**Who and why**
- Anglers, campers and touchline spectators who stand for hours and won't carry a stool. We sell online to people who can't try it on first.

**Product**
- A wearable folding seat, or "chairless chair": worn behind the legs while walking, sat on anywhere.

**Use**
- Rated for a 91 kg user. People sit down unevenly, so either side alone must bear the full weight for a minute.
- Sitting down and standing up need no hands. Nothing to charge.
- At least 100 mm of seat width under each thigh.
- Seat height adjusts without tools over at least 80 mm, in steps of 30 mm or less.
- When a user of average height stands, everything that will carry weight clears the ground by 100 mm, at any height setting.
- Nothing facing the leg may nip skin or clothing.
- The user mustn't slide off the seat, nor the seat skid on wet ground.
- Lasts 20,000 sit-downs in rain and mud, and may be put away wet.

**Must fit**
- Waists of 700 to 1,000 mm, thighs up to 600 mm round, shoes 250 to 300 mm long.

**Size and delivery**
- No more than 2.5 kg for the set.
- Ships assembled in a carton of 800 × 300 × 150 mm. The buyer only sets the straps.
- Whatever wears against the ground or the shoe can be changed at home with one screwdriver.

**Making it**
- 20,000 sets a year.
- Retail price about €90; factory cost no more than €28.
- The maker is a plastics moulder with hand-assembly benches. The budget pays for at most twelve moulds.

## Design

**1. What one leg must hold**

The hard case is the whole wearer on one side: 91 kg × 9.81 = 893 N. Someone sitting far back puts that load 179 mm behind the knee hinge, so the hinge must resist 893 N × 0.179 m = 160 N m. Sitting evenly halves it. Walking loads are small, but the seat must then follow the leg freely.

**2. Two struts, one behind each leg**

A single central leg on a belt is cheaper. It swings between the calves at each step, though, and leaves the wearer balancing on one post. I choose two struts 170 mm apart, each with a thigh shell, a knee hinge and a lower leg that reaches the ground. The left and right mouldings are identical, which makes ten moulds: eight for plastics and two for rubber. Handing only the shell, housing and inner leg would make thirteen.

**3. A prop instead of a lock at the knee**

- A lockable damper would hold any height, but it needs a valve, a seal and a control for the hand.
- A stop inside the hinge needs no control, but it acts at most about 16 mm from the axis: 160 N m / 0.016 m = 10 kN on plastic.
- A prop behind the knee acts at 45 mm: 160 / 0.045 = 3.55 kN. I take this one.

The prop is 90 mm long between pins. Its foot slides about 45 mm down the housing as the knee bends, guided by a 6 mm pin between rails. At the seated angle it lands on a 3 mm hardened steel plate, and thigh, prop and housing form a rigid triangle. Standing up lifts it off, with nothing to release. The prop's I-section has about 170 mm², so it carries 21 MPa.

**4. The knee hinge**

The hinge carries the difference between prop force and weight, about 2.7 kN. A 9.8 mm stainless pin passes through both ears of the housing, and the shell turns on it in two acetal bushes. The ears thicken round the pin and bear 2,700 / (2 × 4.35 × 10) = 31 MPa. A second pin of the same design carries the prop's head, at about 22 MPa in the shell's bosses. This one bends more: each half of the 3.55 kN acts 14.5 mm from the middle of a boss, and 1,775 N × 14.5 mm = 26 N m puts 280 MPa on its 92 mm³. Soft stainless steel would yield at about 200 MPa, so both pins are headed from drawn 304 wire with a yield strength of at least 450.

The hinge lies against the thigh, so its front must stay shut. The shell curls round the axis at 15.5 mm radius, and the housing's front lip follows it at a 0.5 mm gap in every position. Two blocks inside stop the knee just before it is straight, so it can't fold the wrong way.

**5. A telescopic leg with five lengths**

The inner leg locks at five positions 25 mm apart, 100 mm in all. An aluminium tube would be stiffer, but it needs separate ends for the lock and the shoe link. One moulding in PA6-GF30 includes them all, and the €28 decides for it.

At the longest setting 75 mm stays inside the housing. The foot is then 201 mm below the housing's mouth and the leg leans 18°, so the moment there is 893 N × 62 mm = 55 N m. The corrugated 34 × 24 mm section has a modulus of about 2,000 mm³, which gives 28 MPa.

A sprung button locks into windows in the rear wall. At the worst window it bears on 3.1 × 14 mm: 893 / 43 = 21 MPa. Its load face is undercut by 7°, so weight draws it further out. A steel pin inside it takes the shear, and a spring of about 4 to 9 N returns it.

**6. Getting the foot to land behind the heel**

A strut left to hang would land wherever it swung. A light link from the lower leg to the shoe's heel swings the foot out behind the heel as the wearer squats. The link carries no body weight, so it turns on a 4.8 mm rivet in plain moulded holes. The heel fitting wears against the shoe and must come off at home, so it turns on a shoulder screw of the same diameter, tapped into a boss on the link. For packing the link folds up in front of the leg.

**7. The seat and what holds it up**

The shell is 116 mm wide and dished by 17 mm, on an open ribbed beam. Seated far back, the lower leg leans 18 to 23° forward and the thigh shell rises 37 to 42° above level, so this is a perch. A ribbed EPDM pad resists sliding toward the knee.

A 38 mm polyester belt carries each strut on an elastic hanger, which swings freely round a bar at the shell's top. The elastic supplies the extra length of a full stride. A slider moves the belt 45 mm nearer to the strut or 55 mm further away. Elastic straps hold thigh and heel. There are no wires or hoses; the only cords are the two elastic ones round the shoes.

**Making it**

- **Shell, prop, housing, inner leg, link:** injection moulded in PA6-GF30, with draft on drawn faces and ribs in place of thick sections. The housing's core draws upward, so parallel rib lands guide the leg inside a tapered tube.
- **Heel fitting:** moulded in unfilled PA6. **Button and bushes:** moulded in acetal, because they slide and snap.
- **Ground tip (natural rubber) and pad:** compression moulded.
- **Pivot pins, lock pins, rivets, heel screws:** cold headed, all but the lock pins in stainless steel; 80,000 pivot pins a year justify the tools.
- **Stop plate:** stamped in C45, hardened and coated with zinc flake. **Lock spring:** coiled from stainless wire.
- **Webbing:** bought to width, cut and sewn.
- **Bought:** buckles, adjusters, keepers, elastic cord and its locks, grooved guide pins, screws and washers.

**Assembly**

1. Press the lock pin into the button and add its spring.
2. Screw the heel fitting to the link and rivet the link to the leg. Fit the rubber tip with its washer and screw.
3. Slide the stop plate into the housing and screw it down.
4. Slide the leg in from below and push the button in through a window until it snaps. Drive the stop screw through the next window.
5. Glue the pad to the shell, clip in the bushes and press the guide pin into the prop.
6. Lower the prop and then the shell into the housing. Fit both pivot pins and their screws.
7. Thread and sew the straps, then sew the hangers to the belt.
8. Proof-load, fold and pack.

For service, one screw frees the tip and another the heel fitting. The heel strap and the shoe cord unthread by hand.

**Check against the brief**

- **91 kg on one side:** to be tested. The hinge, prop, leg and lock figures above put 21 to 31 MPa on the glass-filled mouldings, under the 50 allowed below. Two places in the housing must still be worked out: the stop plate's seat under the prop's 3.55 kN, and the mouth under the leg's 55 N m. The shell's waist is the weak spot. A beam 35 mm deep with sides 3.7 mm thick would see an estimated 70 MPa of compression there, where the conditioned material breaks at about 100 and a factor of two allows 50. The beam is therefore 43 mm deep with sides of 4.6 mm, for some 30 g a set. That gives about 1.4 times the section modulus, and 70 / 1.4 = 50 MPa. Nothing is left over for a flatter seat, which will need a stronger beam again.
- **Hands-free, nothing to charge:** met on paper. Bending the knee lands the prop, straightening it lifts the prop off, and nothing takes power. Whether the link always sets the foot down unaided is to be tested.
- **Seat width:** met over the 100 mm of length that bears the thigh, 105 to 116 mm; the shell tapers beyond it.
- **Height adjustment:** met. The leg's 100 mm, in 25 mm steps, gives at least 100 × cos 23° = 92 mm of seat height.
- **Ground clearance:** met. With the hinge worn 592 mm up, 126 mm at the longest setting.
- **No nipping on the leg side:** met at the knee by the 0.5 mm gap. The link's pivot above the heel is to be tested with loose trousers. Missed behind the knee: the rear of the hinge stays open for the prop, so fingers must keep clear there. A stout fabric cover must close that opening. The gap it spans shrinks from about 120 mm with the knee straight to 60 mm on the seat, and where the slack goes has to be worked out, because a fold under the prop's foot would keep it off its plate. The cover must then be tested for fingers pushing it in and for folds caught as the wearer sits.
- **Sliding and skidding:** skidding to be tested, sliding missed on paper. The seat's slope makes the pad's grip essential. It eases standing up, but the prop would lift off from a deeper bend too. At 37 to 42° the pad needs friction of 0.75 to 0.90, more than wet clothes assure. The prop must land at a deeper knee bend to lay the shell flatter, as far as tests of wet grip demand; the seat gets lower and the loads on knee and waist rise.
- **20,000 sit-downs, rain and mud:** to be tested. The housing drains. Steel that is only blackened would rust. The pivot pins, rivets and their screws and washers are stainless, because the turning joints would rub a coat off; the stop plate has to be hard, so it is carbon steel under zinc flake. Other exposed steel is plated or stainless.
- **Waist, thigh, shoe:** met. The belt is drawn at about 690 mm round and lets out to 1,100 mm, the thigh strap to 700 mm stretched, and the heel strap suits shoes of 240 to 320 mm.
- **Mass:** estimated at 2.05 kg against 2.5 kg; to be weighed.
- **Carton:** met. At the shortest setting each strut is about 690 × 116 × 105 mm, so the pair lies side by side in 690 × 232 × 105 mm, with the webbing in the gaps.
- **Home repair:** met. The heel fitting also touches the shoe, and a rivet would have to be drilled out; its shoulder screw takes the same screwdriver as the tip's.
- **Twelve moulds:** met, ten.
- **€28:** not costed, so the €90 retail price isn't shown either. Identical struts, moulded legs and a passive prop serve it. Mouldings, bought parts and bench time must be priced before release.

One more weak spot is the straight-knee stop. Levering the extended foot forward with 50 N puts 24 N m on it, an estimated 80 MPa. It guards against misuse and is no load path, but 80 is over the 50 MPa allowed above, and a foot can be levered in use too. The stop blocks and the ribs they meet must be made stronger, and the carton must keep the feet from being levered.

The model that follows still lacks three changes, the cover behind the knee, the flatter seat and the stronger knee stop, and can't go on sale without them.

design.py (build123d, millimetres) builds the pieces and their assembly, and ends with product, the parts list, where each made piece names the folder of its shop programs. Its other words: bodies: what moves as one, the first standing still; joins: how the copies of a body hold; flexible: thin and springy; order: each copy with the way it comes from, and how far; show: about six seconds of the product at work; stands: false if it is held, hung or bolted down; mounted: what a wall, door or bench holds; in_place: wound, tied or threaded where it sits; yearly: how many are made in a year; spec: the ratings, loads, sizes and flows of such a product; drives: what moves each axis; tools: tool points with their payload. Part 1 of 3:

FILE: design.py
"""Wearable folding seat: two passive struts that hang behind the legs from a waist belt."""

import functools
import math
from bisect import bisect

from build123d import *


# ---------------------------------------------------------------- stance (+x is forward)
KNEE_HEIGHT = 592
LEG_Y = 85                      # each strut from the middle of the body
THIGH_LEAN = 12                 # knee to hanger bar, behind upright
SHANK_LEAN = 10                 # telescope, top forward
LINK_LEAN = 27                  # heel link, lower end forward
KNEE_STRAIGHTEN = 20            # to the extension stop, 174 included
KNEE_SIT = 49                   # to the seated stop, 105 included
HIP_RANGE, HEEL_RANGE = (-20, 60), (-20, 106)
LINK_DROP, HEEL_STOWED = 10, 75                 # the link beyond its lean, and the heel fitting when the link is folded up
WEARER_KG, SEATED_ARM = 91, 179                 # rated load, and its line behind the knee axis when sitting far back
DRAFT = 0.6
PLAY = 0.3                      # a side, between mouldings that slide
LEAD_IN = 0.6

# ---------------------------------------------------------------- pivots
PIN_D, PIN_HOLE = 9.8, 10
PIN_GRIP, PIN_END_PLAY = 55, 0.2                # between the mouths of its countersinks
PIN_HEAD_D, PIN_RIM = 13.44, 0.4                # the cone of an ISO 10642 M6 head
PIN_KNURL = 4                   # under its head, so that it can't turn in the moulding; its crests, 10.3 across, are drawn level
PIN_THREAD, PIN_SCREW, PIN_MOUTH = 6, 12, 8.8   # its far end is tapped and countersunk for that screw
PIN_TAP_DEPTH, PIN_DRILL_D, PIN_DRILL_DEPTH = 13, 5, 17
PIN_SOCKET, PIN_SOCKET_DEPTH = 4, 2.5
BUSH_D, BUSH_SEAT, BUSH_SLIT = 12.5, 12.6, 2
BUSH_FLANGE_D, BUSH_FLANGE_T = 18, 2            # the flange is the knee's thrust face
BARB, BARB_LENGTH = 0.35, 2
PRESS = 0.08                    # of the lock and pivot pins under their knurls, and half of it for the guide pin
RIVET_D, RIVET_HOLE, RIVET_END_PLAY = 4.8, 5, 0.2               # shoulder rivets
RIVET_HEAD_D, RIVET_HEAD_T, RIVET_RECESS = 7, 1.2, 1.3
RIVET_TAIL_D, RIVET_HOLLOW_D, RIVET_CURL_D, RIVET_WASHER_T = 3, 2, 4.8, 0.5     # the tail is curled over an ISO 7089 M3 washer

# ---------------------------------------------------------------- thigh shell (origin on the knee axis, z to the hanger bar)
THIGH_LENGTH, SEAT_Z = 303, 195
# z, middle of the rim, half width of the seat, depth of its dish, half width of the beam, its wall at the root
THIGH_ROWS = [(13, 18.5, 29.9, 0, 29.2, 4.4), (45, 26, 29.9, 0, 29.2, 4.4), (79, 34, 27.2, 1, 26.5, 4.5), (104, 38, 25.2, 2, 24.5, 4.6),
              (114, 39, 27, 3, 24, 4.4), (123, 39.5, 43, 5, 23.5, 4), (133, 40.5, 53.5, 7, 23, 3.6), (150, 43.5, 56.5, 11, 23, 3.6),
              (170, 47.5, 58, 15, 23, 3.6), (SEAT_Z, 51, 58, 17, 23, 3.6), (214, 50, 56.5, 17, 23, 3.6), (235, 45.5, 52.5, 14, 22.5, 3.5),
              (254, 38, 46.5, 10, 22, 3.3), (274, 27, 37, 5, 21, 3), (291, 13.5, 27.5, 1, 19.5, 2.8), (THIGH_LENGTH, 0, 23, 0, 19, 2.8)]
THIGH_BACK = [(-19, 56), (-7, 76), (-5, 106), (-2, 139), (0, 172), (2, 213), (4, 244), (5.5, 262), (11, 281)]
SEAT_WALL, RIM_HALF, EDGE_HALF, BLEND_R, BEAM_DRAFT = 3.6, 3.3, 2.2, 7, 1
BEAM_RIB_Z, BEAM_RIB_PITCH, BEAM_RIBS, BEAM_RIB_T = 65, 25, 9, 2.5
SHOULDER, SHOULDER_SLOPE = 19, 25               # the beam's lower edge: from the knee axis, and its slope
HUB_R, HUB_IN, HUB_HALF = 10, 10.8, 19
CHEEK_R, CHEEK_SET_IN = 13, 0.7                 # the cheeks' rear edge: from the knee axis, and inside the beam's back
CHEEK_ROWS = [(65, 12.3, 16.6), (90, 12, 15), (140, 10.6, 12)]      # z, inner and outer face; parallel below the first
CHEEK_RUN_OUT = [(0.5, 92), (13, 115)]          # and on its way down to the seat's wall
CHEEK_FILLET = 2                # into the cross ribs
KNUCKLE_R, KNUCKLE_HALF, KNUCKLE_FLARE = 15.5, 20.9, 5          # the seat's wall, curled round the knee axis between the ears
KNUCKLE_TOP, KNUCKLE_END = 20, -7.5             # z where it leaves the seat's face, x where it ends under the axis
KNEE_STOP_X, STOP_BLOCK = -6, 4                 # the straight knee's stop faces, in the housing, and the blocks that carry them
PROP_BOSS_R, PROP_TIE_T = 8.6, 2.4              # the prop pin's bosses, and the two webs that tie each to the seat's wall
PROP_ARM, PROP_ARM_ANGLE = 45, 115              # the prop pin from the knee axis
KNOB_D, EYE_Z = 11, 291
BAR_D, KNOB_HALF, EYE_WIDTH = 6, 24.4, 32.8
DIMPLE_D, DIMPLE_DEPTH = 4.5, 4
LUG_X, LUG_Z, LUG_Y, LUG_TILT = 55, 153, 52, 6                  # middle of the thigh strap's bar
LUG_BAR, LUG_BAR_DEPTH, LUG_POST, LUG_GAP = 3.6, 4.8, 4, 3

# ---------------------------------------------------------------- seat pad (in the thigh shell's dish)
PAD_ROWS = [(140, 26), (146, 34), (162, 40), (SEAT_Z, 42), (235, 37), (255, 29), (266, 18)]     # z, half width
PAD_T, PAD_RIB, PAD_RIBS, GLUE = 2, 1.4, 10, 0.1
PEG_Z, PEG_D, PEG_LENGTH = (177.5, 227.5), 5, 3

# ---------------------------------------------------------------- knee prop (origin on its pin, hanging along -z)
PROP_LENGTH = 90
PROP_HEAD_R, PROP_FLANGE, PROP_RIBS = 8.5, 2.9, (18, 66)
PROP_FOOT_R, PROP_HALF, PROP_WEB, PROP_BOSS = 8, 12, 3.6, 3.4
PROP_SOLE = 6                   # the flat on which it stands, below the guide pin
GUIDE_D, GUIDE_LENGTH, GUIDE_X = 6, 40, -35     # ISO 8742 grooved pin, and its track in the housing

# ---------------------------------------------------------------- housing (origin on the knee axis, z up the telescope)
MOUTH_Z, EAR_R = -278, 16
LIP_ANGLE = -36                 # the front wall ends so far round the knee axis, half a millimetre off the knuckle
BELL_LENGTH = 6                 # of the lead-in at the mouth
SWELL_R, SWELL_SLOPE = 7.3, 20  # the ears thicken round the knee pin, up to its head
# z, front, half width, radius of the rear corners: below the crease in its sides, and above it
SLEEVE_ROWS = [(MOUTH_Z, -18.1, 22.8, 7), (-252, -17.2, 22.2, 7), (-226, -16.2, 21.7, 6.5), (-186, -14.2, 21.7, 6), (-143, -10.2, 22.3, 6)]
HOUSING_ROWS = [(-141.5, -10, 23, 6.3), (-125, -8, 23.4, 7), (-100, -4.6, 23.8, 8), (-60, 2.5, 24.5, 8), (-30, 9.6, 25.7, 8),
                (-12, 14, 26.6, 8), (4, 15.8, 26.9, 8), (20, 15.8, 26.9, 8)]
# z, front and half width inside
ROOM_ROWS = [(MOUTH_Z, -21.1, 17.3), (-226, -19.8, 17.8), (-186, -17.4, 18.25), (-150, -14.1, 19), (-125, -11.3, 19.8), (-100, -7.9, 20.4),
             (-60, -0.9, 20.8), (-30, 6, 21.1), (-12, 10.4, 21.27), (4, 12.1, 21.42), (20, 12.5, 21.58)]
HOUSING_BACK, BACK_LEAN, HOUSING_R = -51, 0.3, 5                # the back at the mouth
OPENING_X, OPENING_Z, EAR_BACK, EAR_BACK_R = -47.5, -61, -12.3, 14
EAR_BEVEL = 1                   # round the ears' outer edge; it runs out down their slope
RAIL_LAND, RAIL_FLANK = 1.8, 30 # a rail's crest, and the slope of the side that faces away from the guide pin
STOP_RIB_Y, STOP_RIB_LAND, STOP_RIB_FLANK = 18.4, 3, 30         # the ribs that stop the straight knee
STOP_RIB_Z = (-4, -145)         # from under the hub to where they run out in the front wall
GUIDE_RIB_T, GUIDE_RIB_Y, SIDE_PLAY = 2.6, 13, 0.2
INNER_BACK, INNER_DRAFT, INNER_R = -45.9, 0.8, 2.6
CHANNEL_BACK, CHANNEL_WIDTH = -46.8, 18.3       # behind the windows, at the mouth
PLATE_LENGTH, PLATE_WIDTH, PLATE_T, PLATE_R = 43.2, 34, 3, 3
PLATE_SCREW_X, PLATE_HOLE = -13.6, 3.6
PLATE_SCREW_D, PLATE_SCREW_LENGTH, PLATE_PILOT, PLATE_BOSS = 2.5, 10, 2, 5
LOCK_Z, LOCK_PITCH, STEPS_SHORTER, STEPS_LONGER = -225, 25, 3, 1
OVERRUN = 0.2                   # of the telescope past its end steps: less than the button's play, so that it always springs in
SCOOP_R, SCOOP_DEPTH = 16, 1.2

# ---------------------------------------------------------------- inner leg (origin in the middle of its lower end)
LEG_X, LEG_END_Z = -33.5, -436.5                # in the housing
LEG_DEPTH, LEG_R = 24, 2.5
LEG_WIDTH, LEG_SIDE, LEG_WALL, LEG_RIB_T = 34, 4.4, 3.4, 3
LEG_FLANGE, LEG_CHANNEL, GROOVE_Y, GROOVE_WIDTH = 4.3, 9.6, 10.6, 4.6           # its corrugated section
CHEEK_CORE = 9.5                # depth of the core-outs beside the button
LINK_PIVOT_X, LINK_PIVOT_Z, FORK_R = 12, 28, 7.5
FORK_TOP = 52
LINK_FOLD = 11                  # between link and leg when folded, clear of the housing at the shortest step
RIDGE_Z, RIDGE_R, RIDGE_HEIGHT, RIDGE_WIDTH = (107, 132), 1.2, 0.8, 12
STOP_D, STOP_LENGTH, STOP_PILOT, STOP_HEAD_D = 5, 16, 4.4, 8.5  # pull-out screw
STOP_PROUD = 2.8                # its end in front of the leg
SPIGOT_DEPTH, SPIGOT_WIDTH, SPIGOT_LENGTH, SPIGOT_WALL = 15, 27, 6.5, 2.2
SCREW_D, SCREW_LENGTH, SCREW_PILOT, SCREW_BOSS_D = 3.5, 13, 3, 7.5

# ---------------------------------------------------------------- length release (origin where it leaves the leg, nose toward -x)
BUTTON_HEIGHT, NOSE_LENGTH, BUTTON_R = 13, 6.7, 1.5
BUTTON_WIDTH, BUTTON_LENGTH, BUTTON_TRAVEL, BUTTON_PLAY = 17, 15, 5.9, 0.2
NOSE_HOOK, WINDOW_HOOK = 7, 5   # degrees by which the load faces are undercut, so that weight draws the button out
ARM_ROOT, ARM_T, ARM_HEIGHT, ARM_GAP = 1.5, 1.5, 8, 1.3         # the two arms that keep it in the leg
CATCH_X, CATCH_HEIGHT = 12.5, 0.7               # their barbs
CATCH_HOOK = 20                 # degrees by which barbs and ledges are undercut, so that they draw together when the button springs out
LOCK_PIN_D, LOCK_PIN_LENGTH, LOCK_PIN_LAND = 8, 19, 6
LOCK_PIN_BORE, LOCK_PIN_DEPTH = 5.7, 15
SPRING_D, SPRING_WIRE, SPRING_COILS, SPRING_FREE = 5.2, 0.6, 16, 27

# ---------------------------------------------------------------- ground tip (origin on the leg's end)
# z, forward shift, depth, width, corner radius, tilt
TIP_ROWS = [(0, 0, 25.6, 35.6, 3.5, 0), (-2, 0.1, 27.2, 37.2, 5, 1), (-6, 0.5, 28, 38, 6.5, 4), (-11.5, 1, 28.2, 37.8, 7.5, 8),
            (-15, 1.3, 26.6, 36.2, 7.5, 10), (-17.5, 1.6, 21, 31, 6, 10)]
TIP_WEB, TIP_WASHER_D, TIP_WASHER_T = 3.5, 11, 0.8
TREAD_PITCH, TREAD_R = 7.5, 0.8

# ---------------------------------------------------------------- heel link (origin on its pivot, hanging along -z)
LINK_LENGTH, LINK_DEPTH, LINK_R, LINK_STEP, TONGUE_R = 147, 21, 2.5, 15.5, 6
LINK_X = -4                     # its middle lies behind the pivot, so that it folds up outside the housing
LINK_WIDTH, TONGUE_WIDTH = 24, 21.8
LINK_WALL, LINK_RIB_T, LINK_POCKETS, LINK_FORK = 3, 1.8, 4, 27
HEEL_PIN, LINK_NOTCH = 136, 141                 # from the pivot
HEEL_BOSS, HEEL_SCREW_PITCH = 3, 1.3            # the boss beyond the link's side, into which the heel screw taps

# ---------------------------------------------------------------- heel fitting (origin on its pin, level)
FITTING_HALF, FITTING_WEB = 7, 2.6
# x, z, corner radius
FITTING_OUTLINE = [(-6, 6, 5.5), (-6, -12, 12), (-3, -24, 4), (12, -23, 6), (18, -27.5, 3), (24, -30, 2), (32, -11, 2),
                   (25.5, -8, 2), (21, -12.5, 3), (7.5, -12.5, 3), (6, 6, 5.5)]
FITTING_RECESSES = [[(-3.4, -5.2, 1), (-3, -15, 1), (4.8, -15, 1), (3.8, -5.2, 1)],
                    [(6.5, -15, 1), (5.5, -20.8, 1), (13, -20.4, 4), (18, -24, 0.8), (21.6, -15, 1)]]
CORD_HOLE_X, CORD_HOLE_Z, CORD_HOLE_D = 1.2, -19.5, 4
HEEL_SLOT_X, HEEL_SLOT_Z, HEEL_SLOT_GAP, HEEL_STRAP_SLOPE = 24.5, -19, 2, 24

# ---------------------------------------------------------------- harness
BELT_WIDTH, BELT_T, STRAP_WIDTH, HEEL_STRAP_WIDTH, STRAP_T = 38, 1.5, 32, 12, 1
LAYER_GAP, SLOT_SPARE = 0.05, 2
BELT_X, BELT_Z, BELT_TILT, BELT_FRONT = 101, 1088, 9, 87
WAIST = [(20, 54, 67), (-6, 76, 45), (-44, 30, 45)]             # arcs of one side, front to back: middle, radius
THIGH_FRONT, THIGH_GIRTH = 139, [(94, 33, 45), (62, 18, 60)]    # the same round the thigh, from its lugs
BUCKLE_T, BUCKLE_BAR_R, BUCKLE_BAR_PITCH, BUCKLE_RAIL = 9, 1.6, 8, 2.5
BELT_BUCKLE_REACH, THIGH_BUCKLE_REACH = 28, 22
BELT_END, THIGH_END = (-73.5, 69.5), (91, 79.2)                 # of the tails, which let out to girths of 1100 and, stretched, 700
BELT_HEM = 31                   # each tail is folded back so far and sewn, so that it can't leave the buckle
KEEPER_LENGTH, KEEPER_WALL, BELT_KEEPER_X = 10, 0.8, 15
SEWN_LAP, SEWN_ANGLE = 24, 25
NECK, NECK_R = 7.5, 2.5         # so far above the bar, an elastic keeper draws the hanger's two strands together
ADJUSTER_X, ADJUSTER_Z, ADJUSTER_LEAN, ADJUSTER_PITCH = -27, 982, 24, 10
# over the right buttock from the adjuster, and round the right of the shoe from the heel: flat length, bend angle, radius, slant
HANGER_BENDS, HANGER_LAP = [(26, -30, 6, 48), (30, -13, 10, -10)], 38
HEEL_BENDS = [(8, 47, 14, 0), (23, 36, 8, -19), (63, 77, 3, 39)]
ADJUSTER_LAP = 16               # the hanger's end, sewn round the adjuster's middle bar
SOLE_R = 2                      # round the sole's edge
# The heel strap's ladder lock, on the shoe's left side: from the bend at the quarter, pitch and radius of its bars, the sewn lap and the tail
LADDER_X, LADDER_PITCH, LADDER_BAR_R, HEEL_LAP, HEEL_TAIL = 26, 6.5, 1.2, 18, 25
CORD_D = 3
# x, inward, z: from the fitting round behind the heel, and along the shoe's inner side
CORD_LEAD = [(-29, -12, 46), (-24, -5, 39), (-15, 16, 32), (30, 45, 19), (72, 53, 18), (110, 51, 20)]
# and from its knot round the forefoot
CORD_LOOP = [(170, 52, 26), (192, 46, 42), (199, 0, 58), (198, -44, 44), (195, -52, 20), (190, -42, 2), (188, 0, 2), (186, 42, 2), (180, 53, 14)]
CORD_LOCK_D, CORD_LOCK_LENGTH, CORD_LOCK_LEAN = 8, 18, 47


# ================================================================ sizes that follow from the above
def tan(degrees):
    return math.tan(math.radians(degrees))


def polar(radius, degrees):
    return radius * math.cos(math.radians(degrees)), radius * math.sin(math.radians(degrees))


def prop_ends(flexion):
    """Prop pin and guide pin in the housing, with the knee bent so much further."""
    x, z = polar(PROP_ARM, PROP_ARM_ANGLE + THIGH_LEAN + SHANK_LEAN + flexion)
    return (x, z), (GUIDE_X, z - math.sqrt(PROP_LENGTH ** 2 - (x - GUIDE_X) ** 2))


def prop_lean(flexion):
    return math.degrees(math.asin((prop_ends(flexion)[0][0] - GUIDE_X) / PROP_LENGTH))


def housing_back(z):
    return HOUSING_BACK - (z - MOUTH_Z) * tan(BACK_LEAN)


def channel_back(z):
    return CHANNEL_BACK - (z - MOUTH_Z) * tan(DRAFT)


PROP_PIN = polar(PROP_ARM, PROP_ARM_ANGLE)
CORNER_R = polar(PROP_ARM, PROP_ARM_ANGLE + SHOULDER_SLOPE)[1] - SHOULDER
PLATE_Z = prop_ends(KNEE_SIT)[1][1] - PROP_SOLE - PLATE_T       # the plate's underside
SHORTEN, LENGTHEN = STEPS_SHORTER * LOCK_PITCH, STEPS_LONGER * LOCK_PITCH
LEG_LENGTH = PLATE_Z - SHORTEN - OVERRUN - LEG_END_Z
BUTTON_X, BUTTON_Z = -LEG_DEPTH / 2 - PLAY, LOCK_Z - LEG_END_Z  # in the leg
STOP_SEAT_X, STOP_Z = LEG_DEPTH / 2 + STOP_PROUD - STOP_LENGTH, BUTTON_Z + LOCK_PITCH   # under the next window when the leg is locked
LINK_BACK, LINK_FRONT = LINK_X - LINK_DEPTH / 2, LINK_X + LINK_DEPTH / 2
LINK_FOLDED = 180 - LINK_FOLD - LINK_LEAN - SHANK_LEAN          # from its lean
STRAIGHT = THIGH_LEAN + SHANK_LEAN - KNEE_STRAIGHTEN            # the thigh shell's turn in the housing, at the extension stop
PROP_GRIP = PIN_GRIP + PIN_END_PLAY             # the prop pin's head and its screw both seat in the shell
BUSH_NECK = HUB_HALF - HUB_IN + SIDE_PLAY
PIN_SCREW_Z = -PIN_GRIP - PIN_END_PLAY          # the top of its head, along the pin
PIN_END_Z = PIN_SCREW_Z + (PIN_HEAD_D - PIN_MOUTH) / 2
SPRING_FITTED = LOCK_PIN_DEPTH + BUTTON_TRAVEL


# ================================================================ outlines
def between(rows, z):
    """The row at z, on curves that pass through the given rows and never overshoot them."""
    def slope(k, i):
        rates = [(b[i] - a[i]) / (b[0] - a[0]) for a, b in zip(rows[max(k - 1, 0):], rows[max(k - 1, 0) + 1:k + 2])]
        return 2 * rates[0] * rates[-1] / (rates[0] + rates[-1]) if rates[0] * rates[-1] > 0 else 0

    k = min(max(bisect([row[0] for row in rows], z) - 1, 0), len(rows) - 2)
    step = rows[k + 1][0] - rows[k][0]
    t = (z - rows[k][0]) / step
    return [(1 + 2 * t) * (1 - t) ** 2 * rows[k][i] + t * (1 - t) ** 2 * step * slope(k, i)
            + t * t * (3 - 2 * t) * rows[k + 1][i] + t * t * (t - 1) * step * slope(k + 1, i) for i in range(1, len(rows[0]))]


def stations(start, end, count):
    return [start + (end - start) * k / (count - 1) for k in range(count)]


def symmetric(z, curves):
    """A section at height z from the Bezier curves of its +y half. The first and the last cross y = 0 and are given whole."""
    mirrored = [[(x, -y) for x, y in reversed(curve)] for curve in reversed(curves[1:-1])]
    points = [[Vector(x, y, z) for x, y in curve] for curve in curves + mirrored]
    return Face(Wire([Edge.make_bezier(*curve) if len(curve) > 2 else Edge.make_line(*curve) for curve in points]))


def outline(corners, plane=Plane.XZ):
    """A polygon; a third number rounds that corner."""
    face = Face(Wire.make_polygon([corner[:2] for corner in corners]))
    for x, y, radius in (corner for corner in corners if len(corner) > 2):
        face = face.fillet_2d(radius, [face.vertices().sort_by_distance((x, y, 0))[0]])
    return plane * (face if face.normal_at().Z > 0 else -face)


def window(plane, x, y, width, height, radius):
    """A rounded rectangle about (x, y) on a plane."""
    return outline([(x + a * width / 2, y + b * height / 2, radius) for a, b in ((-1, -1), (1, -1), (1, 1), (-1, 1))], plane)


def facing(way, distance):
    """So far along a pivot's axis toward way, with z pointing on that way."""
    return Pos(0, way * distance, 0) * Rot(-90 * way, 0, 0)


def cored(diameter, land, length):
    """A hole along z from 0: parallel over its land, then drafted to a chamfered mouth."""
    r, mouth = diameter / 2, diameter / 2 + (length - land) * tan(DRAFT)
    with BuildPart() as cut:
        revolve(outline([(0, 0), (r, 0), (r, land), (mouth, length - 0.4), (mouth + 0.4, length), (0, length)]), Axis.Z)
    return cut.part


def cross_hole(x, z, diameter, land, half):
    """The same across a piece, cored from both sides."""
    return [Pos(x, 0, z) * Rot(90 * side, 0, 0) * cored(diameter, land, half) for side in (-1, 1)]


def countersunk(x, z, diameter, head, grip, half):
    """A hole across a piece, with a 90 degree seat for a flush head on each side."""
    with BuildPart() as cut:
        with BuildSketch(Plane.XY.offset(z)):
            rim = head / 2 + 0.1
            Polygon((x, -half), (x + rim, -half), (x + rim, -grip / 2 - 0.1), (x + diameter / 2, (head - diameter - grip) / 2),
                    (x + diameter / 2, 0), (x, 0), align=None)
            mirror(about=Plane.XZ)
        revolve(axis=Axis((x, 0, z), (0, 1, 0)))
    return cut.part


def pin_hole(x, z, half):
    return countersunk(x, z, PIN_HOLE, PIN_HEAD_D, PIN_GRIP, half)


def rivet_hole(x, z, width):
    """A hole across a fork, with a flat recess on each side: for the rivet's head, and for its washer."""
    bore, recess, floor = RIVET_HOLE / 2, RIVET_HEAD_D / 2 + PLAY, width / 2 - RIVET_RECESS
    half = [(bore, floor - 0.3), (bore + 0.3, floor), (recess, floor), (recess + 0.5, width), (0, width)]
    with BuildPart() as cut:
        revolve(outline([(x + r, y) for r, y in half + [(r, -y) for r, y in reversed(half)]], Plane.XY.offset(z)), Axis((x, 0, z), (0, 1, 0)))
    return cut.part


# ================================================================ thigh shell
class SeatRow:
    """The thigh shell's sizes at one height."""

    def __init__(self, z):
        self.z = z
        self.rim, self.half, self.dish, self.beam, self.side_wall = between(THIGH_ROWS, z)
        stretch = math.hypot(1, between(THIGH_ROWS, z + 0.5)[0] - between(THIGH_ROWS, z - 0.5)[0])
        self.bead = (EDGE_HALF + (RIM_HALF - EDGE_HALF) * math.tanh((self.half - self.beam) / 18)) * math.sqrt(stretch)
        self.wall = SEAT_WALL * stretch
        self.edge = self.half - 4.5

    def face(self, y):
        return self.rim + self.bead - self.slope(self.edge) * 2 - self.dish * (1 - (y / self.edge) ** 2)

    def slope(self, y):
        return 2 * self.dish * y / self.edge ** 2

    def side(self, x):
        return self.beam - (self.rim - x) * tan(BEAM_DRAFT)

    def across(self, y, behind):
        """The seat's curve from -y to y, so far behind its face."""
        return [(self.face(y) - behind, -y), (2 * self.face(0) - self.face(y) - behind, 0), (self.face(y) - behind, y)]

    def outside(self, back):
        rim, bead, half, wing = self.rim, self.bead, self.half, self.half - self.beam
        lip, blend = half - RIM_HALF * math.tanh(wing / 9), BLEND_R * math.tanh(wing / 20)
        root = self.beam + blend
        under = min(self.face(root) - self.wall, rim - bead - 0.2)
        corner = under - self.slope(root) * blend - 0.2
        foot = corner - blend - 0.4
        return symmetric(self.z, [
            self.across(self.edge, 0),
            [(self.face(self.edge), self.edge), (self.face(self.edge) + 3 * self.slope(self.edge), self.edge + 3), (rim + 0.8 * bead, half - 0.1), (rim, half)],
            [(rim, half), (rim - 0.6 * bead, half - 0.06), (rim - bead, (2 * half + lip) / 3 - 0.06), (rim - bead, lip)],
            [(rim - bead, lip), (under + self.slope(root) * (lip - root) / 2, (lip + root) / 2), (under, root)],
            [(under, root), (corner, self.side(corner)), (foot, self.side(foot))],
            [(foot, self.side(foot)), (back, self.side(back))],
            [(back, self.side(back)), (back, -self.side(back))]])

    def inside(self, back):
        half = self.side(self.face(0)) - self.side_wall
        floor = self.across(half - 1.5, self.wall)
        x = floor[-1][0]
        wide = half + (x - back) * tan(DRAFT)
        return symmetric(self.z, [floor, [floor[-1], (x + 1.5 * self.slope(half), half), (x - 1.5, half)],
                                  [(x - 1.5, half), (back, wide)], [(back, wide), (back, -wide)]])


LUG = Pos(LUG_X, 0, LUG_Z) * Rot(0, LUG_TILT, 0)


def on_shoulder(along):
    """A point of the beam's lower edge, so far forward of the one nearest the knee axis."""
    return tuple(Vector(polar(SHOULDER, 90 - SHOULDER_SLOPE)) + Vector(polar(along, -SHOULDER_SLOPE)))[:2]


def round_prop_pin(radius, degrees):
    return tuple(Vector(PROP_PIN) + Vector(polar(radius, degrees)))[:2]


def lug_slot(side):
    """The slot behind a thigh strap's bar."""
    plane = Plane(LUG * Plane.XZ.offset(-side * (LUG_Y - LUG_BAR)).location)
    return window(plane, -(LUG_BAR_DEPTH + LUG_GAP) / 2, 0, LUG_GAP, STRAP_WIDTH + SLOT_SPARE, 1)


def knob_dimple(side):
    return Pos(0, side * (KNOB_HALF - DIMPLE_DEPTH), THIGH_LENGTH) * Rot(-90 * side, 0, 0) * cored(DIMPLE_D, 1, DIMPLE_DEPTH)


def peg_plane(z):
    return Plane((SeatRow(z).face(0), 0, z), (0, 1, 0), (1, 0, 0))


def knee_bore():
    """Seats for the two bushes, with lead-ins."""
    return countersunk(0, 0, BUSH_SEAT, BUSH_SEAT + 1, 2 * HUB_HALF, HUB_HALF + 1)


def prop_pin_hole(half):
    """In each boss a seat for the head and the knurl, then a bore in which the shank is a push fit."""
    x, z = PROP_PIN
    rim, seat, r = PIN_HEAD_D / 2 + 0.1, PIN_HOLE / 2, PIN_D / 2
    neck = (PROP_GRIP + PIN_HOLE - PIN_HEAD_D) / 2
    step = neck - PIN_KNURL - LEAD_IN
    side = [(r, step - LEAD_IN), (seat, step), (seat, neck), (rim, PROP_GRIP / 2 + 0.1), (rim, half), (0, half)]
    with BuildPart() as cut:
        revolve(outline([(x + r, y) for r, y in side + [(r, -y) for r, y in reversed(side)]], Plane.XY.offset(z)), Axis((x, 0, z), (0, 1, 0)))
    return cut.part


def boss_core_out(side):
    """The pocket between a prop pin boss and the seat's face, cored from the front."""
    inner, outer = CHEEK_ROWS[0][2] + 0.2, THIGH_ROWS[1][4] - THIGH_ROWS[1][5] + 0.1
    floor = window(Plane.YZ.offset(PROP_PIN[0] + PROP_BOSS_R), side * (inner + outer) / 2, PROP_PIN[1], outer - inner, 2 * (PROP_BOSS_R - PROP_TIE_T), 3)
    with BuildPart() as pocket:
        extrude(floor, PROP_ARM, taper=-DRAFT)
    return pocket.part


KNUCKLE_EDGE = Vector(SeatRow(KNUCKLE_TOP).face(0), KNUCKLE_TOP)
KNUCKLE_SLOPE = math.degrees(math.acos(KNUCKLE_R / KNUCKLE_EDGE.length) - math.atan2(KNUCKLE_EDGE.Y, KNUCKLE_EDGE.X))


def on_knuckle(z, behind=0):
    """A point of the slope that runs from the knuckle's round up into the seat's face, so far behind it."""
    return (KNUCKLE_R - behind) / math.cos(math.radians(KNUCKLE_SLOPE)) + z * tan(KNUCKLE_SLOPE), z


def behind_knuckle(wall, stop=False):
    """The side view of all that lies behind the knuckle, if its wall is so thick. Beside the cheeks it ends in a stop block."""
    r, far = KNUCKLE_R - wall, CHEEK_ROWS[-1][0] + 10
    low, high = polar(r, DRAFT - 90), polar(r, -KNUCKLE_SLOPE)
    end = [(KNUCKLE_END, -far), (KNUCKLE_END, KNUCKLE_END * tan(DRAFT) - r)]
    if stop:
        front = KNEE_STOP_X + STOP_BLOCK
        block = [(KNEE_STOP_X, -far), (KNEE_STOP_X, 0), (front, 0), (front, -math.sqrt(r ** 2 - front ** 2))]
        *end, low = [tuple(Vector(corner).rotate(Axis.Z, -STRAIGHT))[:2] for corner in block]
    with BuildSketch(Plane.XZ) as view:
        with BuildLine():
            Polyline(high, on_knuckle(far, wall), (-far, far), (-far, -far), *end, low)
            RadiusArc(low, high, -r)
        make_face()
    return view.sketch.face()


def rib_face(z, way, x):
    """The height of a cross rib's upper or lower face."""
    return z + way * (BEAM_RIB_T / 2 - (SeatRow(z).face(0) - x) * tan(DRAFT))


def cheek_bays(side):
    """The rooms between the cheeks (side 0) or beside one, from rib to rib, with their corners rounded."""
    front, wide = PROP_ARM, THIGH_ROWS[0][2] + 5
    lean, ribs = front * tan(DRAFT), list(range(BEAM_RIB_Z, CHEEK_ROWS[-1][0] + 1, BEAM_RIB_PITCH))

    def across(z):
        inner, outer = between(CHEEK_ROWS, max(z, BEAM_RIB_Z))
        return (side * (outer + lean), side * wide) if side else (lean - inner, inner - lean)

    with BuildPart() as bays:
        for low, high in zip([-PROP_ARM] + ribs, ribs):
            z0, z1 = rib_face(low, 1, front) - 0.15 if low in ribs else low, rib_face(high, -1, front) + 0.15
            corners = [(y, z0) for y in across(low)] + [(y, z1) for y in reversed(across(high))]
            extrude(-outline([(y, z, CHEEK_FILLET - lean) for y, z in corners], Plane.YZ.offset(front)), 2 * front, taper=-DRAFT)
        extrude(behind_knuckle(SEAT_WALL, stop=bool(side)), 2 * wide, both=True, mode=Mode.INTERSECT)
    return bays.part


@functools.cache
def thigh_tongue():
    """Two cheeks carry the knee hubs and the prop pin, and run on up the beam through its cross ribs. In front, the knuckle joins them and shuts the hinge."""
    corner, end = CORNER_R - CHEEK_SET_IN, CHEEK_ROWS[-1][0]
    edge = PROP_ARM_ANGLE + math.degrees(math.acos((CHEEK_R - corner) / PROP_ARM))
    low, high = polar(KNUCKLE_R, edge + math.degrees(math.acos(CHEEK_R / KNUCKLE_R))), polar(KNUCKLE_R, -KNUCKLE_SLOPE)
    with BuildPart() as tongue:
        with BuildSketch(Plane.XZ):
            with BuildLine():
                wall = [(SeatRow(z).face(0) - SEAT_WALL / 2, z) for z in range(KNUCKLE_TOP, end + 1, 20)]
                back = [(x + CHEEK_SET_IN, z) for x, z in THIGH_BACK[:2]] + CHEEK_RUN_OUT + [(wall[-1][0] - SEAT_WALL, end)]
                RadiusArc(low, high, -KNUCKLE_R)
                Polyline(high, on_knuckle(KNUCKLE_TOP - 3), *wall, back[-1])
                Spline(round_prop_pin(corner, 140), *back)
                ThreePointArc(round_prop_pin(corner, 140), round_prop_pin(corner, 170), round_prop_pin(corner, edge))
                Line(round_prop_pin(corner, edge), low)
            make_face()
        extrude(amount=THIGH_ROWS[0][2], both=True)
        # Front view: as wide as the ears allow, and flared out into the side walls above them
        flare, wide = THIGH_ROWS[0][0] + 0.7, KNUCKLE_HALF + KNUCKLE_FLARE + 0.5
        half = [(KNUCKLE_HALF, -PROP_ARM), (KNUCKLE_HALF, flare, KNUCKLE_FLARE), (wide, flare), (wide, PROP_ARM), (CHEEK_ROWS[-1][2] + 4, end + 1)]
        extrude(outline(half + [(-y, *rest) for y, *rest in reversed(half)], Plane.YZ), PROP_ARM, both=True, mode=Mode.INTERSECT)
        for side in (-1, 0, 1):
            add(cheek_bays(side), mode=Mode.SUBTRACT)
        # Hubs: inside they run forward into the knuckle; outside they are round, and the bushes' flanges lie on them
        with BuildPart():
            extrude(drawn_forward(0, 0, HUB_R, 2 * HUB_R, 0), CHEEK_ROWS[0][1] + 1, both=True)
            extrude(behind_knuckle(SEAT_WALL / 2), HUB_HALF, both=True, mode=Mode.INTERSECT)
            gap = [(x, HUB_IN - x * tan(DRAFT)) for x in (-3 * HUB_R, 3 * HUB_R)]
            extrude(outline(gap + [(x, -y) for x, y in reversed(gap)], Plane.XY), 2 * HUB_R, both=True, mode=Mode.SUBTRACT)
        with Locations([facing(side, HUB_HALF) for side in (-1, 1)]):
            Cylinder(HUB_R, HUB_HALF - CHEEK_ROWS[0][2] + 1, align=(Align.CENTER, Align.CENTER, Align.MAX))
            Cylinder(BUSH_FLANGE_D / 2 + PLAY, HUB_R, align=(Align.CENTER, Align.CENTER, Align.MIN), mode=Mode.SUBTRACT)
    return tongue.part


def drawn_forward(x, z, radius, front, y):
    """The side view of a boss whose flanks run forward to x = front, with their draft."""
    (dx, dz), spread = polar(radius, 90 + DRAFT), radius + (front - x) * tan(DRAFT)
    with BuildSketch(Plane.XZ.offset(-y)) as view:
        with BuildLine():
            ThreePointArc((x + dx, z + dz), (x - radius, z), (x + dx, z - dz))
            Polyline((x + dx, z - dz), (front, z - spread), (front, z + spread), (x + dx, z + dz))
        make_face()
    return view.sketch.face()


@functools.cache
def make_thigh_shell():
    back, top = -40, THIGH_LENGTH + 10
    with BuildPart() as room:
        loft([SeatRow(z).inside(back - 2) for z in stations(THIGH_ROWS[0][0] - 2, EYE_Z + 3, 36)])
        for z in (BEAM_RIB_Z + k * BEAM_RIB_PITCH for k in range(BEAM_RIBS)):
            rib = [(x, rib_face(z, way, x)) for x, way in ((back - 5, -1), (-1.5 * back, -1), (-1.5 * back, 1), (back - 5, 1))]
            extrude(outline(rib), 40, both=True, mode=Mode.SUBTRACT)

    with BuildPart() as shell:
        loft([SeatRow(z).outside(back) for z in stations(THIGH_ROWS[0][0], THIGH_LENGTH, 65)])
        # Side view: shoulder, the corner round the prop pin, the waist and the run-out under the eye
        with BuildSketch(Plane.XZ):
            with BuildLine():
                low, high = round_prop_pin(CORNER_R, 270 - SHOULDER_SLOPE), round_prop_pin(CORNER_R, 140)
                run_out = [(SeatRow(z).rim - SeatRow(z).bead - 1.2, z) for z in (EYE_Z - 3, THIGH_LENGTH)]
                Polyline(THIGH_BACK[-1], *run_out, (back, top), (2 * back, top), (2 * back, 0), on_shoulder(40), low)
                ThreePointArc(low, round_prop_pin(CORNER_R, 190), high)
                Spline(high, *THIGH_BACK)
            make_face()
        extrude(amount=40, both=True, mode=Mode.SUBTRACT)
        extrude(outline([on_knuckle(0), (-back, 0), on_knuckle(2 * KNUCKLE_TOP)]), 40, both=True, mode=Mode.SUBTRACT)
        add(room.part, mode=Mode.SUBTRACT)
        add(thigh_tongue())
        # A boss from each cheek to its side wall carries the prop pin, and ties the two together as far as the seat's wall
        for side in (-1, 1):
            with BuildPart():
                inner, outer = CHEEK_ROWS[0][2] - 1, THIGH_ROWS[1][4] - 3
                extrude(drawn_forward(*PROP_PIN, PROP_BOSS_R, -back, side * inner), outer - inner, dir=(0, side, 0))
                wall = [(SeatRow(z).face(0) - SEAT_WALL / 2, z) for z in (KNUCKLE_TOP, BEAM_RIB_Z)]
                extrude(outline([*wall, (-2 * back, BEAM_RIB_Z), (-2 * back, KNUCKLE_TOP)]), 40, both=True, mode=Mode.SUBTRACT)
            add(boss_core_out(side), mode=Mode.SUBTRACT)
        add(knee_bore(), mode=Mode.SUBTRACT)
        add(prop_pin_hole(32), mode=Mode.SUBTRACT)
        # Holes for the pad's pegs
        with Locations([peg_plane(z) for z in PEG_Z]):
            Cylinder(PEG_D / 2 + 0.1, 3 * SEAT_WALL, mode=Mode.SUBTRACT)
        # Hanger eye
        with Locations((0, 0, THIGH_LENGTH)):
            Cylinder(KNOB_D / 2, 2 * KNOB_HALF, rotation=(90, 0, 0))
        under = THIGH_LENGTH - KNOB_D / 2
        extrude(outline([(-0.5, under + 0.1), (SeatRow(under).rim, under - 0.1), (-0.5, THIGH_LENGTH)]), KNOB_HALF - 0.3, both=True)
        add([knob_dimple(side) for side in (-1, 1)], mode=Mode.SUBTRACT)
        extrude(window(Plane.YZ.offset(-15), 0, EYE_Z + 15, EYE_WIDTH, 30, 2), 45, taper=-DRAFT, mode=Mode.SUBTRACT)
        with Locations((0, 0, THIGH_LENGTH)):
            Cylinder(BAR_D / 2, EYE_WIDTH + 2, rotation=(90, 0, 0))
        # Lugs for the thigh strap
        for side in (-1, 1):
            length, reach = STRAP_WIDTH + SLOT_SPARE + 2 * LUG_POST, LUG_BAR_DEPTH / 2
            sizes = [(-13, LUG_BAR + 0.4, length + 3.6), (reach - 1.2, LUG_BAR, length), (reach, LUG_BAR - 1.8, length - 2.4)]
            with BuildPart():
                loft([window(Plane(LUG * Plane.YZ.offset(x).location), side * LUG_Y, 0, w, h, w * 0.4) for x, w, h in sizes], ruled=True)
                rim = [(SeatRow(z).rim, z) for z in (LUG_Z - 25, LUG_Z, LUG_Z + 25)]
                extrude(outline([*rim, (0, LUG_Z + 25), (0, LUG_Z - 25)]), 70, both=True, mode=Mode.SUBTRACT)
            extrude(lug_slot(side), 20, dir=(0, side, 0), mode=Mode.SUBTRACT)
    return shell.part


def make_seat_pad():
    """Ribbed rubber in the dish, which keeps the wearer's clothes from sliding toward the knee."""
    sections = []
    for k, z in enumerate(stations(PAD_ROWS[0][0], PAD_ROWS[-1][0], 4 * PAD_RIBS + 1)):
        row, (half,) = SeatRow(z), between(PAD_ROWS, z)
        top, flat = GLUE + PAD_T + PAD_RIB * math.sin(k * math.pi / 4) ** 2, half - PAD_T
        edge = [(row.face(flat) + top, flat), (row.face(half) + top, half), (row.face(half) + GLUE, half)]
        sections.append(symmetric(z, [row.across(flat, -top), edge, row.across(half, -GLUE)[::-1]]))
    with BuildPart() as pad:
        loft(sections)
        with Locations([peg_plane(z).offset(PAD_T / 2) for z in PEG_Z]):
            Cone(PEG_D / 2 - 0.4, PEG_D / 2, PEG_LENGTH + PAD_T / 2, align=(Align.CENTER, Align.CENTER, Align.MAX))
    return pad.part


# ================================================================ knee
def make_knee_prop():
    lean = math.degrees(math.asin((PROP_HEAD_R - PROP_FOOT_R) / PROP_LENGTH))
    with BuildPart() as prop:
        with BuildSketch(Plane.XZ):
            with BuildLine():
                (hx, hz), (fx, fz) = polar(PROP_HEAD_R, -lean), polar(PROP_FOOT_R, -lean)
                ThreePointArc((hx, hz), (0, PROP_HEAD_R), (-hx, hz))
                Line((-hx, hz), (-fx, fz - PROP_LENGTH))
                ThreePointArc((-fx, fz - PROP_LENGTH), (0, -PROP_LENGTH - PROP_FOOT_R), (fx, fz - PROP_LENGTH))
                Line((fx, fz - PROP_LENGTH), (hx, hz))
            make_face()
            with Locations(Pos(0, -PROP_LENGTH) * Rot(0, 0, prop_lean(KNEE_SIT)) * Pos(0, -PROP_SOLE)):
                Rectangle(2 * PROP_HEAD_R, PROP_FOOT_R, align=(Align.CENTER, Align.MAX), mode=Mode.SUBTRACT)
        extrude(amount=PROP_HALF, both=True, taper=DRAFT)
        with BuildSketch(Plane.XZ.offset(PROP_WEB / 2)) as recesses:
            Polygon((PROP_FLANGE - hx, 0), (PROP_FLANGE - fx, -PROP_LENGTH), (fx - PROP_FLANGE, -PROP_LENGTH), (hx - PROP_FLANGE, 0), align=None)
            Circle(PIN_HOLE / 2 + PROP_BOSS, mode=Mode.SUBTRACT)
            with Locations((0, -PROP_LENGTH)):
                Circle(GUIDE_D / 2 + PROP_BOSS, mode=Mode.SUBTRACT)
            with Locations([(0, -z) for z in PROP_RIBS]):
                Rectangle(2 * PROP_HEAD_R, PROP_FLANGE, mode=Mode.SUBTRACT)
            fillet(recesses.vertices(), 1)
        cut = extrude(amount=PROP_HALF, taper=-DRAFT, mode=Mode.SUBTRACT)
        mirror(cut, Plane.XZ, mode=Mode.SUBTRACT)
        add(cross_hole(0, 0, PIN_HOLE, 4, PROP_HALF) + cross_hole(0, -PROP_LENGTH, GUIDE_D - PRESS / 2, 5, PROP_HALF), mode=Mode.SUBTRACT)
    return prop.part


def pivot_pin_profile():
    head, r, knurl = PIN_HEAD_D / 2, PIN_D / 2, (PIN_HOLE + PRESS) / 2
    return [(0, PIN_RIM), (head - 0.2, PIN_RIM), (head, PIN_RIM - 0.2), (head, 0), (knurl, knurl - head), (knurl, knurl - head - PIN_KNURL),
            (r, knurl - head - PIN_KNURL - 0.4), (r, PIN_END_Z + 0.3), (r - 0.3, PIN_END_Z), (0, PIN_END_Z)]


def make_pivot_pin():
    """The screw in its far end is tightened on the pin itself, so that no moulding is squeezed."""
    tapped, drilled, mouth = PIN_THREAD / 2, PIN_DRILL_D / 2, PIN_MOUTH / 2
    hole = [(0, 0), (mouth, 0), (tapped, mouth - tapped), (tapped, PIN_TAP_DEPTH), (drilled, PIN_TAP_DEPTH), (drilled, PIN_DRILL_DEPTH - drilled * tan(31)), (0, PIN_DRILL_DEPTH)]
    with BuildPart() as pin:
        revolve(outline(pivot_pin_profile()), Axis.Z)
        revolve(outline([(r, PIN_END_Z + z) for r, z in hole]), Axis.Z, mode=Mode.SUBTRACT)
        with BuildSketch(Plane.XY.offset(PIN_RIM)):
            RegularPolygon(PIN_SOCKET / 2, 6, major_radius=False)
        extrude(amount=-PIN_SOCKET_DEPTH, mode=Mode.SUBTRACT)
    return pin.part


def make_knee_bush():
    """Slit, so that its barb passes the seat; once the pin is in, it can't close again."""
    r, bore, flange, neck = BUSH_D / 2, PIN_HOLE / 2, BUSH_FLANGE_D / 2, -BUSH_NECK
    with BuildPart() as bush:
        revolve(outline([(bore + 0.5, BUSH_FLANGE_T), (flange - LEAD_IN, BUSH_FLANGE_T), (flange - 0.02, BUSH_FLANGE_T - LEAD_IN), (flange, 0), (r, 0), (r, neck),
                         (r + BARB, neck - BARB / 2), (r - 0.3, neck - BARB_LENGTH), (bore - 0.04, neck - BARB_LENGTH), (bore + 0.08, BUSH_FLANGE_T - 0.4)]), Axis.Z)
        with BuildSketch():
            Rectangle(BUSH_FLANGE_D, BUSH_SLIT, align=(Align.MAX, Align.CENTER))
        extrude(amount=2 * BUSH_D, both=True, taper=-DRAFT, mode=Mode.SUBTRACT)
    return bush.part


PLATE_HOLE_X = PLATE_SCREW_X - housing_back(PLATE_Z)


def stop_plate_corners():
    half = PLATE_WIDTH / 2
    return [(0, -half, PLATE_T / 2), (PLATE_LENGTH, -half, PLATE_R), (PLATE_LENGTH, half, PLATE_R), (0, half, PLATE_T / 2)]


def make_stop_plate():
    """It lies in a slot of the housing's back wall and on four guide ribs; one screw keeps it there."""
    with BuildPart() as plate:
        extrude(outline(stop_plate_corners(), Plane.XY), PLATE_T)
        with Locations((PLATE_HOLE_X, 0, PLATE_T)):
            Hole(PLATE_HOLE / 2)
    return plate.part


# ================================================================ housing
def housing_section(z, back, front, half, back_radius, radius=HOUSING_R, draft=1.5):
    """Flat sides and back, and a front that is crowned for draft."""
    crown = (half - radius) * tan(draft)
    nose = front - crown
    return symmetric(z, [[(nose, radius - half), (front + crown, 0), (nose, half - radius)],
                         [(nose, half - radius), (nose - 0.25, half), (nose - radius, half)],
                         [(nose - radius, half), (back + back_radius, half)],
                         [(back + back_radius, half), (back, half), (back, half - back_radius)],
                         [(back, half - back_radius), (back, back_radius - half)]])


def room_section(z, more=0):
    front, half = between(ROOM_ROWS, z)
    return housing_section(z, INNER_BACK - (z - MOUTH_Z) * tan(INNER_DRAFT) - more, front + more, half + more, INNER_R + more, INNER_R + more, 0)


def channel_section(z, more=0):
    return window(Plane.XY.offset(z), channel_back(z) + 3, 0, 6 + 2 * more, CHANNEL_WIDTH + 2 * ((z - MOUTH_Z) * tan(DRAFT) + more), 0.8 + more)


def housing_top(more=0):
    """What is cut away above the ears: the rear opening, and their round, which in front is concentric with the knee."""
    r, slope = EAR_R - more, math.atan2(EAR_R - OPENING_Z, EAR_BACK - OPENING_X)
    nose, corner = polar(r, 10), (EAR_BACK + more * math.tan(slope / 2), r)
    with BuildSketch(Plane.XZ) as view:
        with BuildLine():
            Polyline(nose, (25, nose[1]), (25, 60), (-70, 60), (-70, OPENING_Z), (OPENING_X + more / math.sin(slope), OPENING_Z), corner, (0, r))
            RadiusArc((0, r), nose, r)
        make_face()
        fillet(view.vertices().sort_by_distance((*corner, 0))[0], EAR_BACK_R - more)
    return view.sketch.face()


def mouth_lead_in():
    """A bell mouth, so that the loaded leg bears well inside the tube and not on its rim."""
    with BuildPart() as cut:
        loft([room_section(MOUTH_Z - 1, LEAD_IN), room_section(MOUTH_Z + BELL_LENGTH, -SIDE_PLAY)])
        loft([channel_section(MOUTH_Z - 1, PLAY), channel_section(MOUTH_Z + BELL_LENGTH + 1, -0.02)])
    return cut.part

@functools.cache
def housing_outside():
    def sections(rows, count):
        return [housing_section(z, housing_back(z), *between(rows, z)) for z in stations(rows[0][0], rows[-1][0], count)]

    sleeve, body = sections(SLEEVE_ROWS, 12), sections(HOUSING_ROWS, 28)
    with BuildPart() as outside:
        for run in (sleeve, [sleeve[-1], body[0]], body):
            loft(run)
        with Locations([facing(way, PIN_GRIP / 2 + PIN_RIM) for way in (-1, 1)]):
            Cone(SWELL_R + 1.5 / tan(SWELL_SLOPE), SWELL_R, 1.5, align=(Align.CENTER, Align.CENTER, Align.MAX))
        extrude(housing_top(), 40, both=True, mode=Mode.SUBTRACT)
        edge = HOUSING_ROWS[-1][2] - EAR_BEVEL
        for side in (-1, 1):
            loft([Pos(0, side * (edge + more), 0) * housing_top(more) for more in (-0.5, 2.5)], ruled=True, mode=Mode.SUBTRACT)
        add(pin_hole(0, 0, 32), mode=Mode.SUBTRACT)
        # Lock windows, each in a scoop for the thumb; their upper faces rise outward, to hook over the button's nose
        for z in (LOCK_Z + k * LOCK_PITCH for k in range(-STEPS_LONGER, STEPS_SHORTER + 1)):
            def opening(depth):
                side, rise = depth * tan(DRAFT), depth * tan(WINDOW_HOOK)
                return window(Plane.YZ.offset(channel_back(z) - depth), 0, z + (rise - side) / 2,
                              BUTTON_WIDTH + BUTTON_PLAY + 2 * (CATCH_HEIGHT + side), BUTTON_HEIGHT + 2 * PLAY + rise + side, BUTTON_R)

            loft([opening(-0.5), opening(6)], mode=Mode.SUBTRACT)
            with Locations((housing_back(z) + SCOOP_DEPTH - SCOOP_R, 0, z)):
                Cylinder(SCOOP_R, 60, rotation=(90, 0, 0), mode=Mode.SUBTRACT)
        # Slot for the stop plate
        with Locations((housing_back(PLATE_Z), 0, PLATE_Z)):
            Box(10, PLATE_WIDTH + 2 * SIDE_PLAY, PLATE_T + PLAY, align=(Align.CENTER, Align.CENTER, Align.MIN), mode=Mode.SUBTRACT)
        add(mouth_lead_in(), mode=Mode.SUBTRACT)
    return outside.part


@functools.cache
def housing_room():
    """The inside, drawn upward. Its ribs keep parallel lands, so that the leg runs true in the tapered tube."""
    low, top = MOUTH_Z - 2, ROOM_ROWS[-1][0] + 2

    def spread(z):
        return (PLATE_Z - z) * tan(DRAFT)

    def rib(middle):
        return [(middle + way * (GUIDE_RIB_T / 2 + spread(z)), z) for way, z in ((-1, PLATE_Z), (-1, low - 1), (1, low - 1), (1, PLATE_Z))]

    def rail(way, side, z):
        retreat = max(-spread(z), 0)
        crest, track = LEG_WIDTH / 2 + SIDE_PLAY + retreat, (GUIDE_D + PLAY) / 2 - spread(z)
        land = track + RAIL_LAND + 2 * spread(z) + retreat * tan(RAIL_FLANK)
        corners = [(track, crest), (land, crest), (land + 6 * tan(RAIL_FLANK), crest + 6), (track, crest + 6)]
        return outline([(GUIDE_X + way * x, side * y) for x, y in corners], Plane.XY.offset(z))

    def stop_rib(side, z):
        grow = (-HUB_R - z) * tan(DRAFT)
        face, land = KNEE_STOP_X + grow, KNEE_STOP_X - STOP_RIB_LAND - grow
        corners = [(face, STOP_RIB_Y), (land, STOP_RIB_Y), (land - 6 * tan(STOP_RIB_FLANK), STOP_RIB_Y + 6), (face, STOP_RIB_Y + 6)]
        return outline([(x, side * y) for x, y in corners], Plane.XY.offset(z))

    with BuildPart() as room:
        loft([room_section(z) for z in stations(low, top, 41)])
        # Channel behind the windows, for the leg's ridges and the pressed button
        loft([channel_section(z) for z in (low, OPENING_Z + 8)])
        back_land, front_land = LEG_X - LEG_DEPTH / 2 - PLAY, LEG_X + LEG_DEPTH / 2 + PLAY
        for side in (-1, 1):
            # Guide ribs, close to the side walls, which take the leg's leverage
            extrude(outline(rib(side * GUIDE_RIB_Y), Plane.YZ.offset(back_land)), -10, mode=Mode.SUBTRACT)
            extrude(outline(rib(side * GUIDE_RIB_Y), Plane.YZ.offset(front_land)), 30, mode=Mode.SUBTRACT)
            # Two rails for the guide pin, which go on below the plate as the leg's side guides
            for way in (-1, 1):
                loft([rail(way, side, z) for z in (-12, PLATE_Z, low - 1)], ruled=True, mode=Mode.SUBTRACT)
        # Two ribs under the knee axis, which the shell's stop blocks meet inside the shut hinge
        with BuildPart(mode=Mode.SUBTRACT):
            for side in (-1, 1):
                loft([stop_rib(side, z) for z in STOP_RIB_Z], ruled=True)
            Cylinder(HUB_R + PLAY + SIDE_PLAY, 2 * PROP_ARM, rotation=(90, 0, 0), mode=Mode.SUBTRACT)
        # Cradle for the knuckle: the front wall ends in a lip that stands square to it, at the same gap in every pose
        with BuildPart():
            with BuildSketch(Plane.XZ):
                Circle(EAR_R)
                Polygon((0, 0), polar(1.5 * EAR_R, LIP_ANGLE), (1.5 * EAR_R, top), (0, top), align=None)
            extrude(amount=PROP_ARM, both=True)
            half = between(ROOM_ROWS, -EAR_R)[1] + 0.1
            extrude(window(Plane.XY.offset(-EAR_R), 1.5 * EAR_R, 0, 2 * EAR_R, 2 * half, 0.3), 3 * EAR_R, taper=-DRAFT, mode=Mode.INTERSECT)
        # Lead-in between the ears
        half, start = between(ROOM_ROWS, EAR_R)[1], EAR_R - 4
        extrude(outline([(1 - half, start), (half - 1, start), (half + 2, EAR_R + 2), (-half - 2, EAR_R + 2)], Plane.YZ.offset(EAR_R - 2)), EAR_BACK - EAR_R - 5)
        # Boss for the plate's screw, which runs out in the front wall
        loft([window(Plane.XY.offset(z), PLATE_SCREW_X + 5, 0, PLATE_BOSS + 10 + 2 * spread(z), PLATE_BOSS + 2 * spread(z), 2.4) for z in (PLATE_Z, LOCK_Z + 10)],
             mode=Mode.SUBTRACT)
        with Locations((PLATE_SCREW_X, 0, PLATE_Z - PLATE_SCREW_LENGTH)):
            add(cored(PLATE_PILOT - 0.1, 1, PLATE_SCREW_LENGTH))
        # Ledge with a groove, in whose round end the pull-out screw lands
        ledge, floor = LEG_END_Z + STOP_Z - LENGTHEN - OVERRUN, LEG_X + LEG_DEPTH / 2 + STOP_PROUD + PLAY
        lip, groove = front_land + (ledge - low) * tan(DRAFT), STOP_D / 2 + PLAY
        extrude(outline([(lip, ledge), (front_land, low), (0, low), (0, ledge)]), GUIDE_RIB_Y, both=True, mode=Mode.SUBTRACT)
        with BuildPart():
            with Locations((floor, 0, ledge + PLAY)):
                Cylinder(groove, 5, rotation=(0, -90, 0), align=(Align.CENTER, Align.CENTER, Align.MIN))
            with BuildSketch(Plane.XY.offset(ledge + PLAY)):
                with Locations((floor, 0)):
                    Rectangle(5, 2 * groove, align=(Align.MAX, Align.CENTER))
            extrude(amount=60, taper=-DRAFT)
    return room.part


@functools.cache
def make_housing():
    with BuildPart() as housing:
        add(housing_outside())
        add(housing_room(), mode=Mode.SUBTRACT)
    return housing.part


# ================================================================ inner leg, release and tip
def drafted_bar(back, front, width, radius, plane):
    """A section whose sides lean in both ways from x = 0."""
    rear, fore = (width / 2 - abs(x) * tan(DRAFT) for x in (back, front))
    return outline([(back, -rear, radius), (0, -width / 2), (front, -fore, radius), (front, fore, radius), (0, width / 2), (back, rear, radius)], plane)


def link_room(swing, spare=0):
    """What the heel link's body takes up in the leg, when it is swung so far from its lean."""
    place = Pos(LINK_PIVOT_X, 0, LINK_PIVOT_Z) * Rot(0, -LINK_LEAN - SHANK_LEAN - swing, 0)
    with BuildPart() as room:
        with Locations(place * Pos(LINK_X, 0, -LINK_STEP)):
            Box(LINK_DEPTH + 2 * spare, LINK_WIDTH + 2 * PLAY, LINK_LENGTH, align=(Align.CENTER, Align.CENTER, Align.MAX))
    return room.part


POCKET_FLOOR = Plane.YZ.offset(BUTTON_X + BUTTON_LENGTH + BUTTON_TRAVEL)


def on_catch(y):
    """A point of the hooked face on which a barb meets its ledge, in the button's plan."""
    return CATCH_X + (BUTTON_WIDTH / 2 + CATCH_HEIGHT + PLAY - y) * tan(CATCH_HOOK), y


def button_pocket():
    """With a lead-in at its mouth."""
    def section(x, more):
        grow = 2 * ((POCKET_FLOOR.origin.X - x) * tan(DRAFT) + more) + BUTTON_PLAY
        return window(Plane.YZ.offset(x), 0, BUTTON_Z, BUTTON_WIDTH + grow, BUTTON_HEIGHT + grow, BUTTON_R + more)

    with BuildPart() as pocket:
        loft([section(POCKET_FLOOR.origin.X, 0), section(0.4 - LEG_DEPTH / 2, 0), section(-0.6 - LEG_DEPTH / 2, 1)], ruled=True)
    return pocket.part
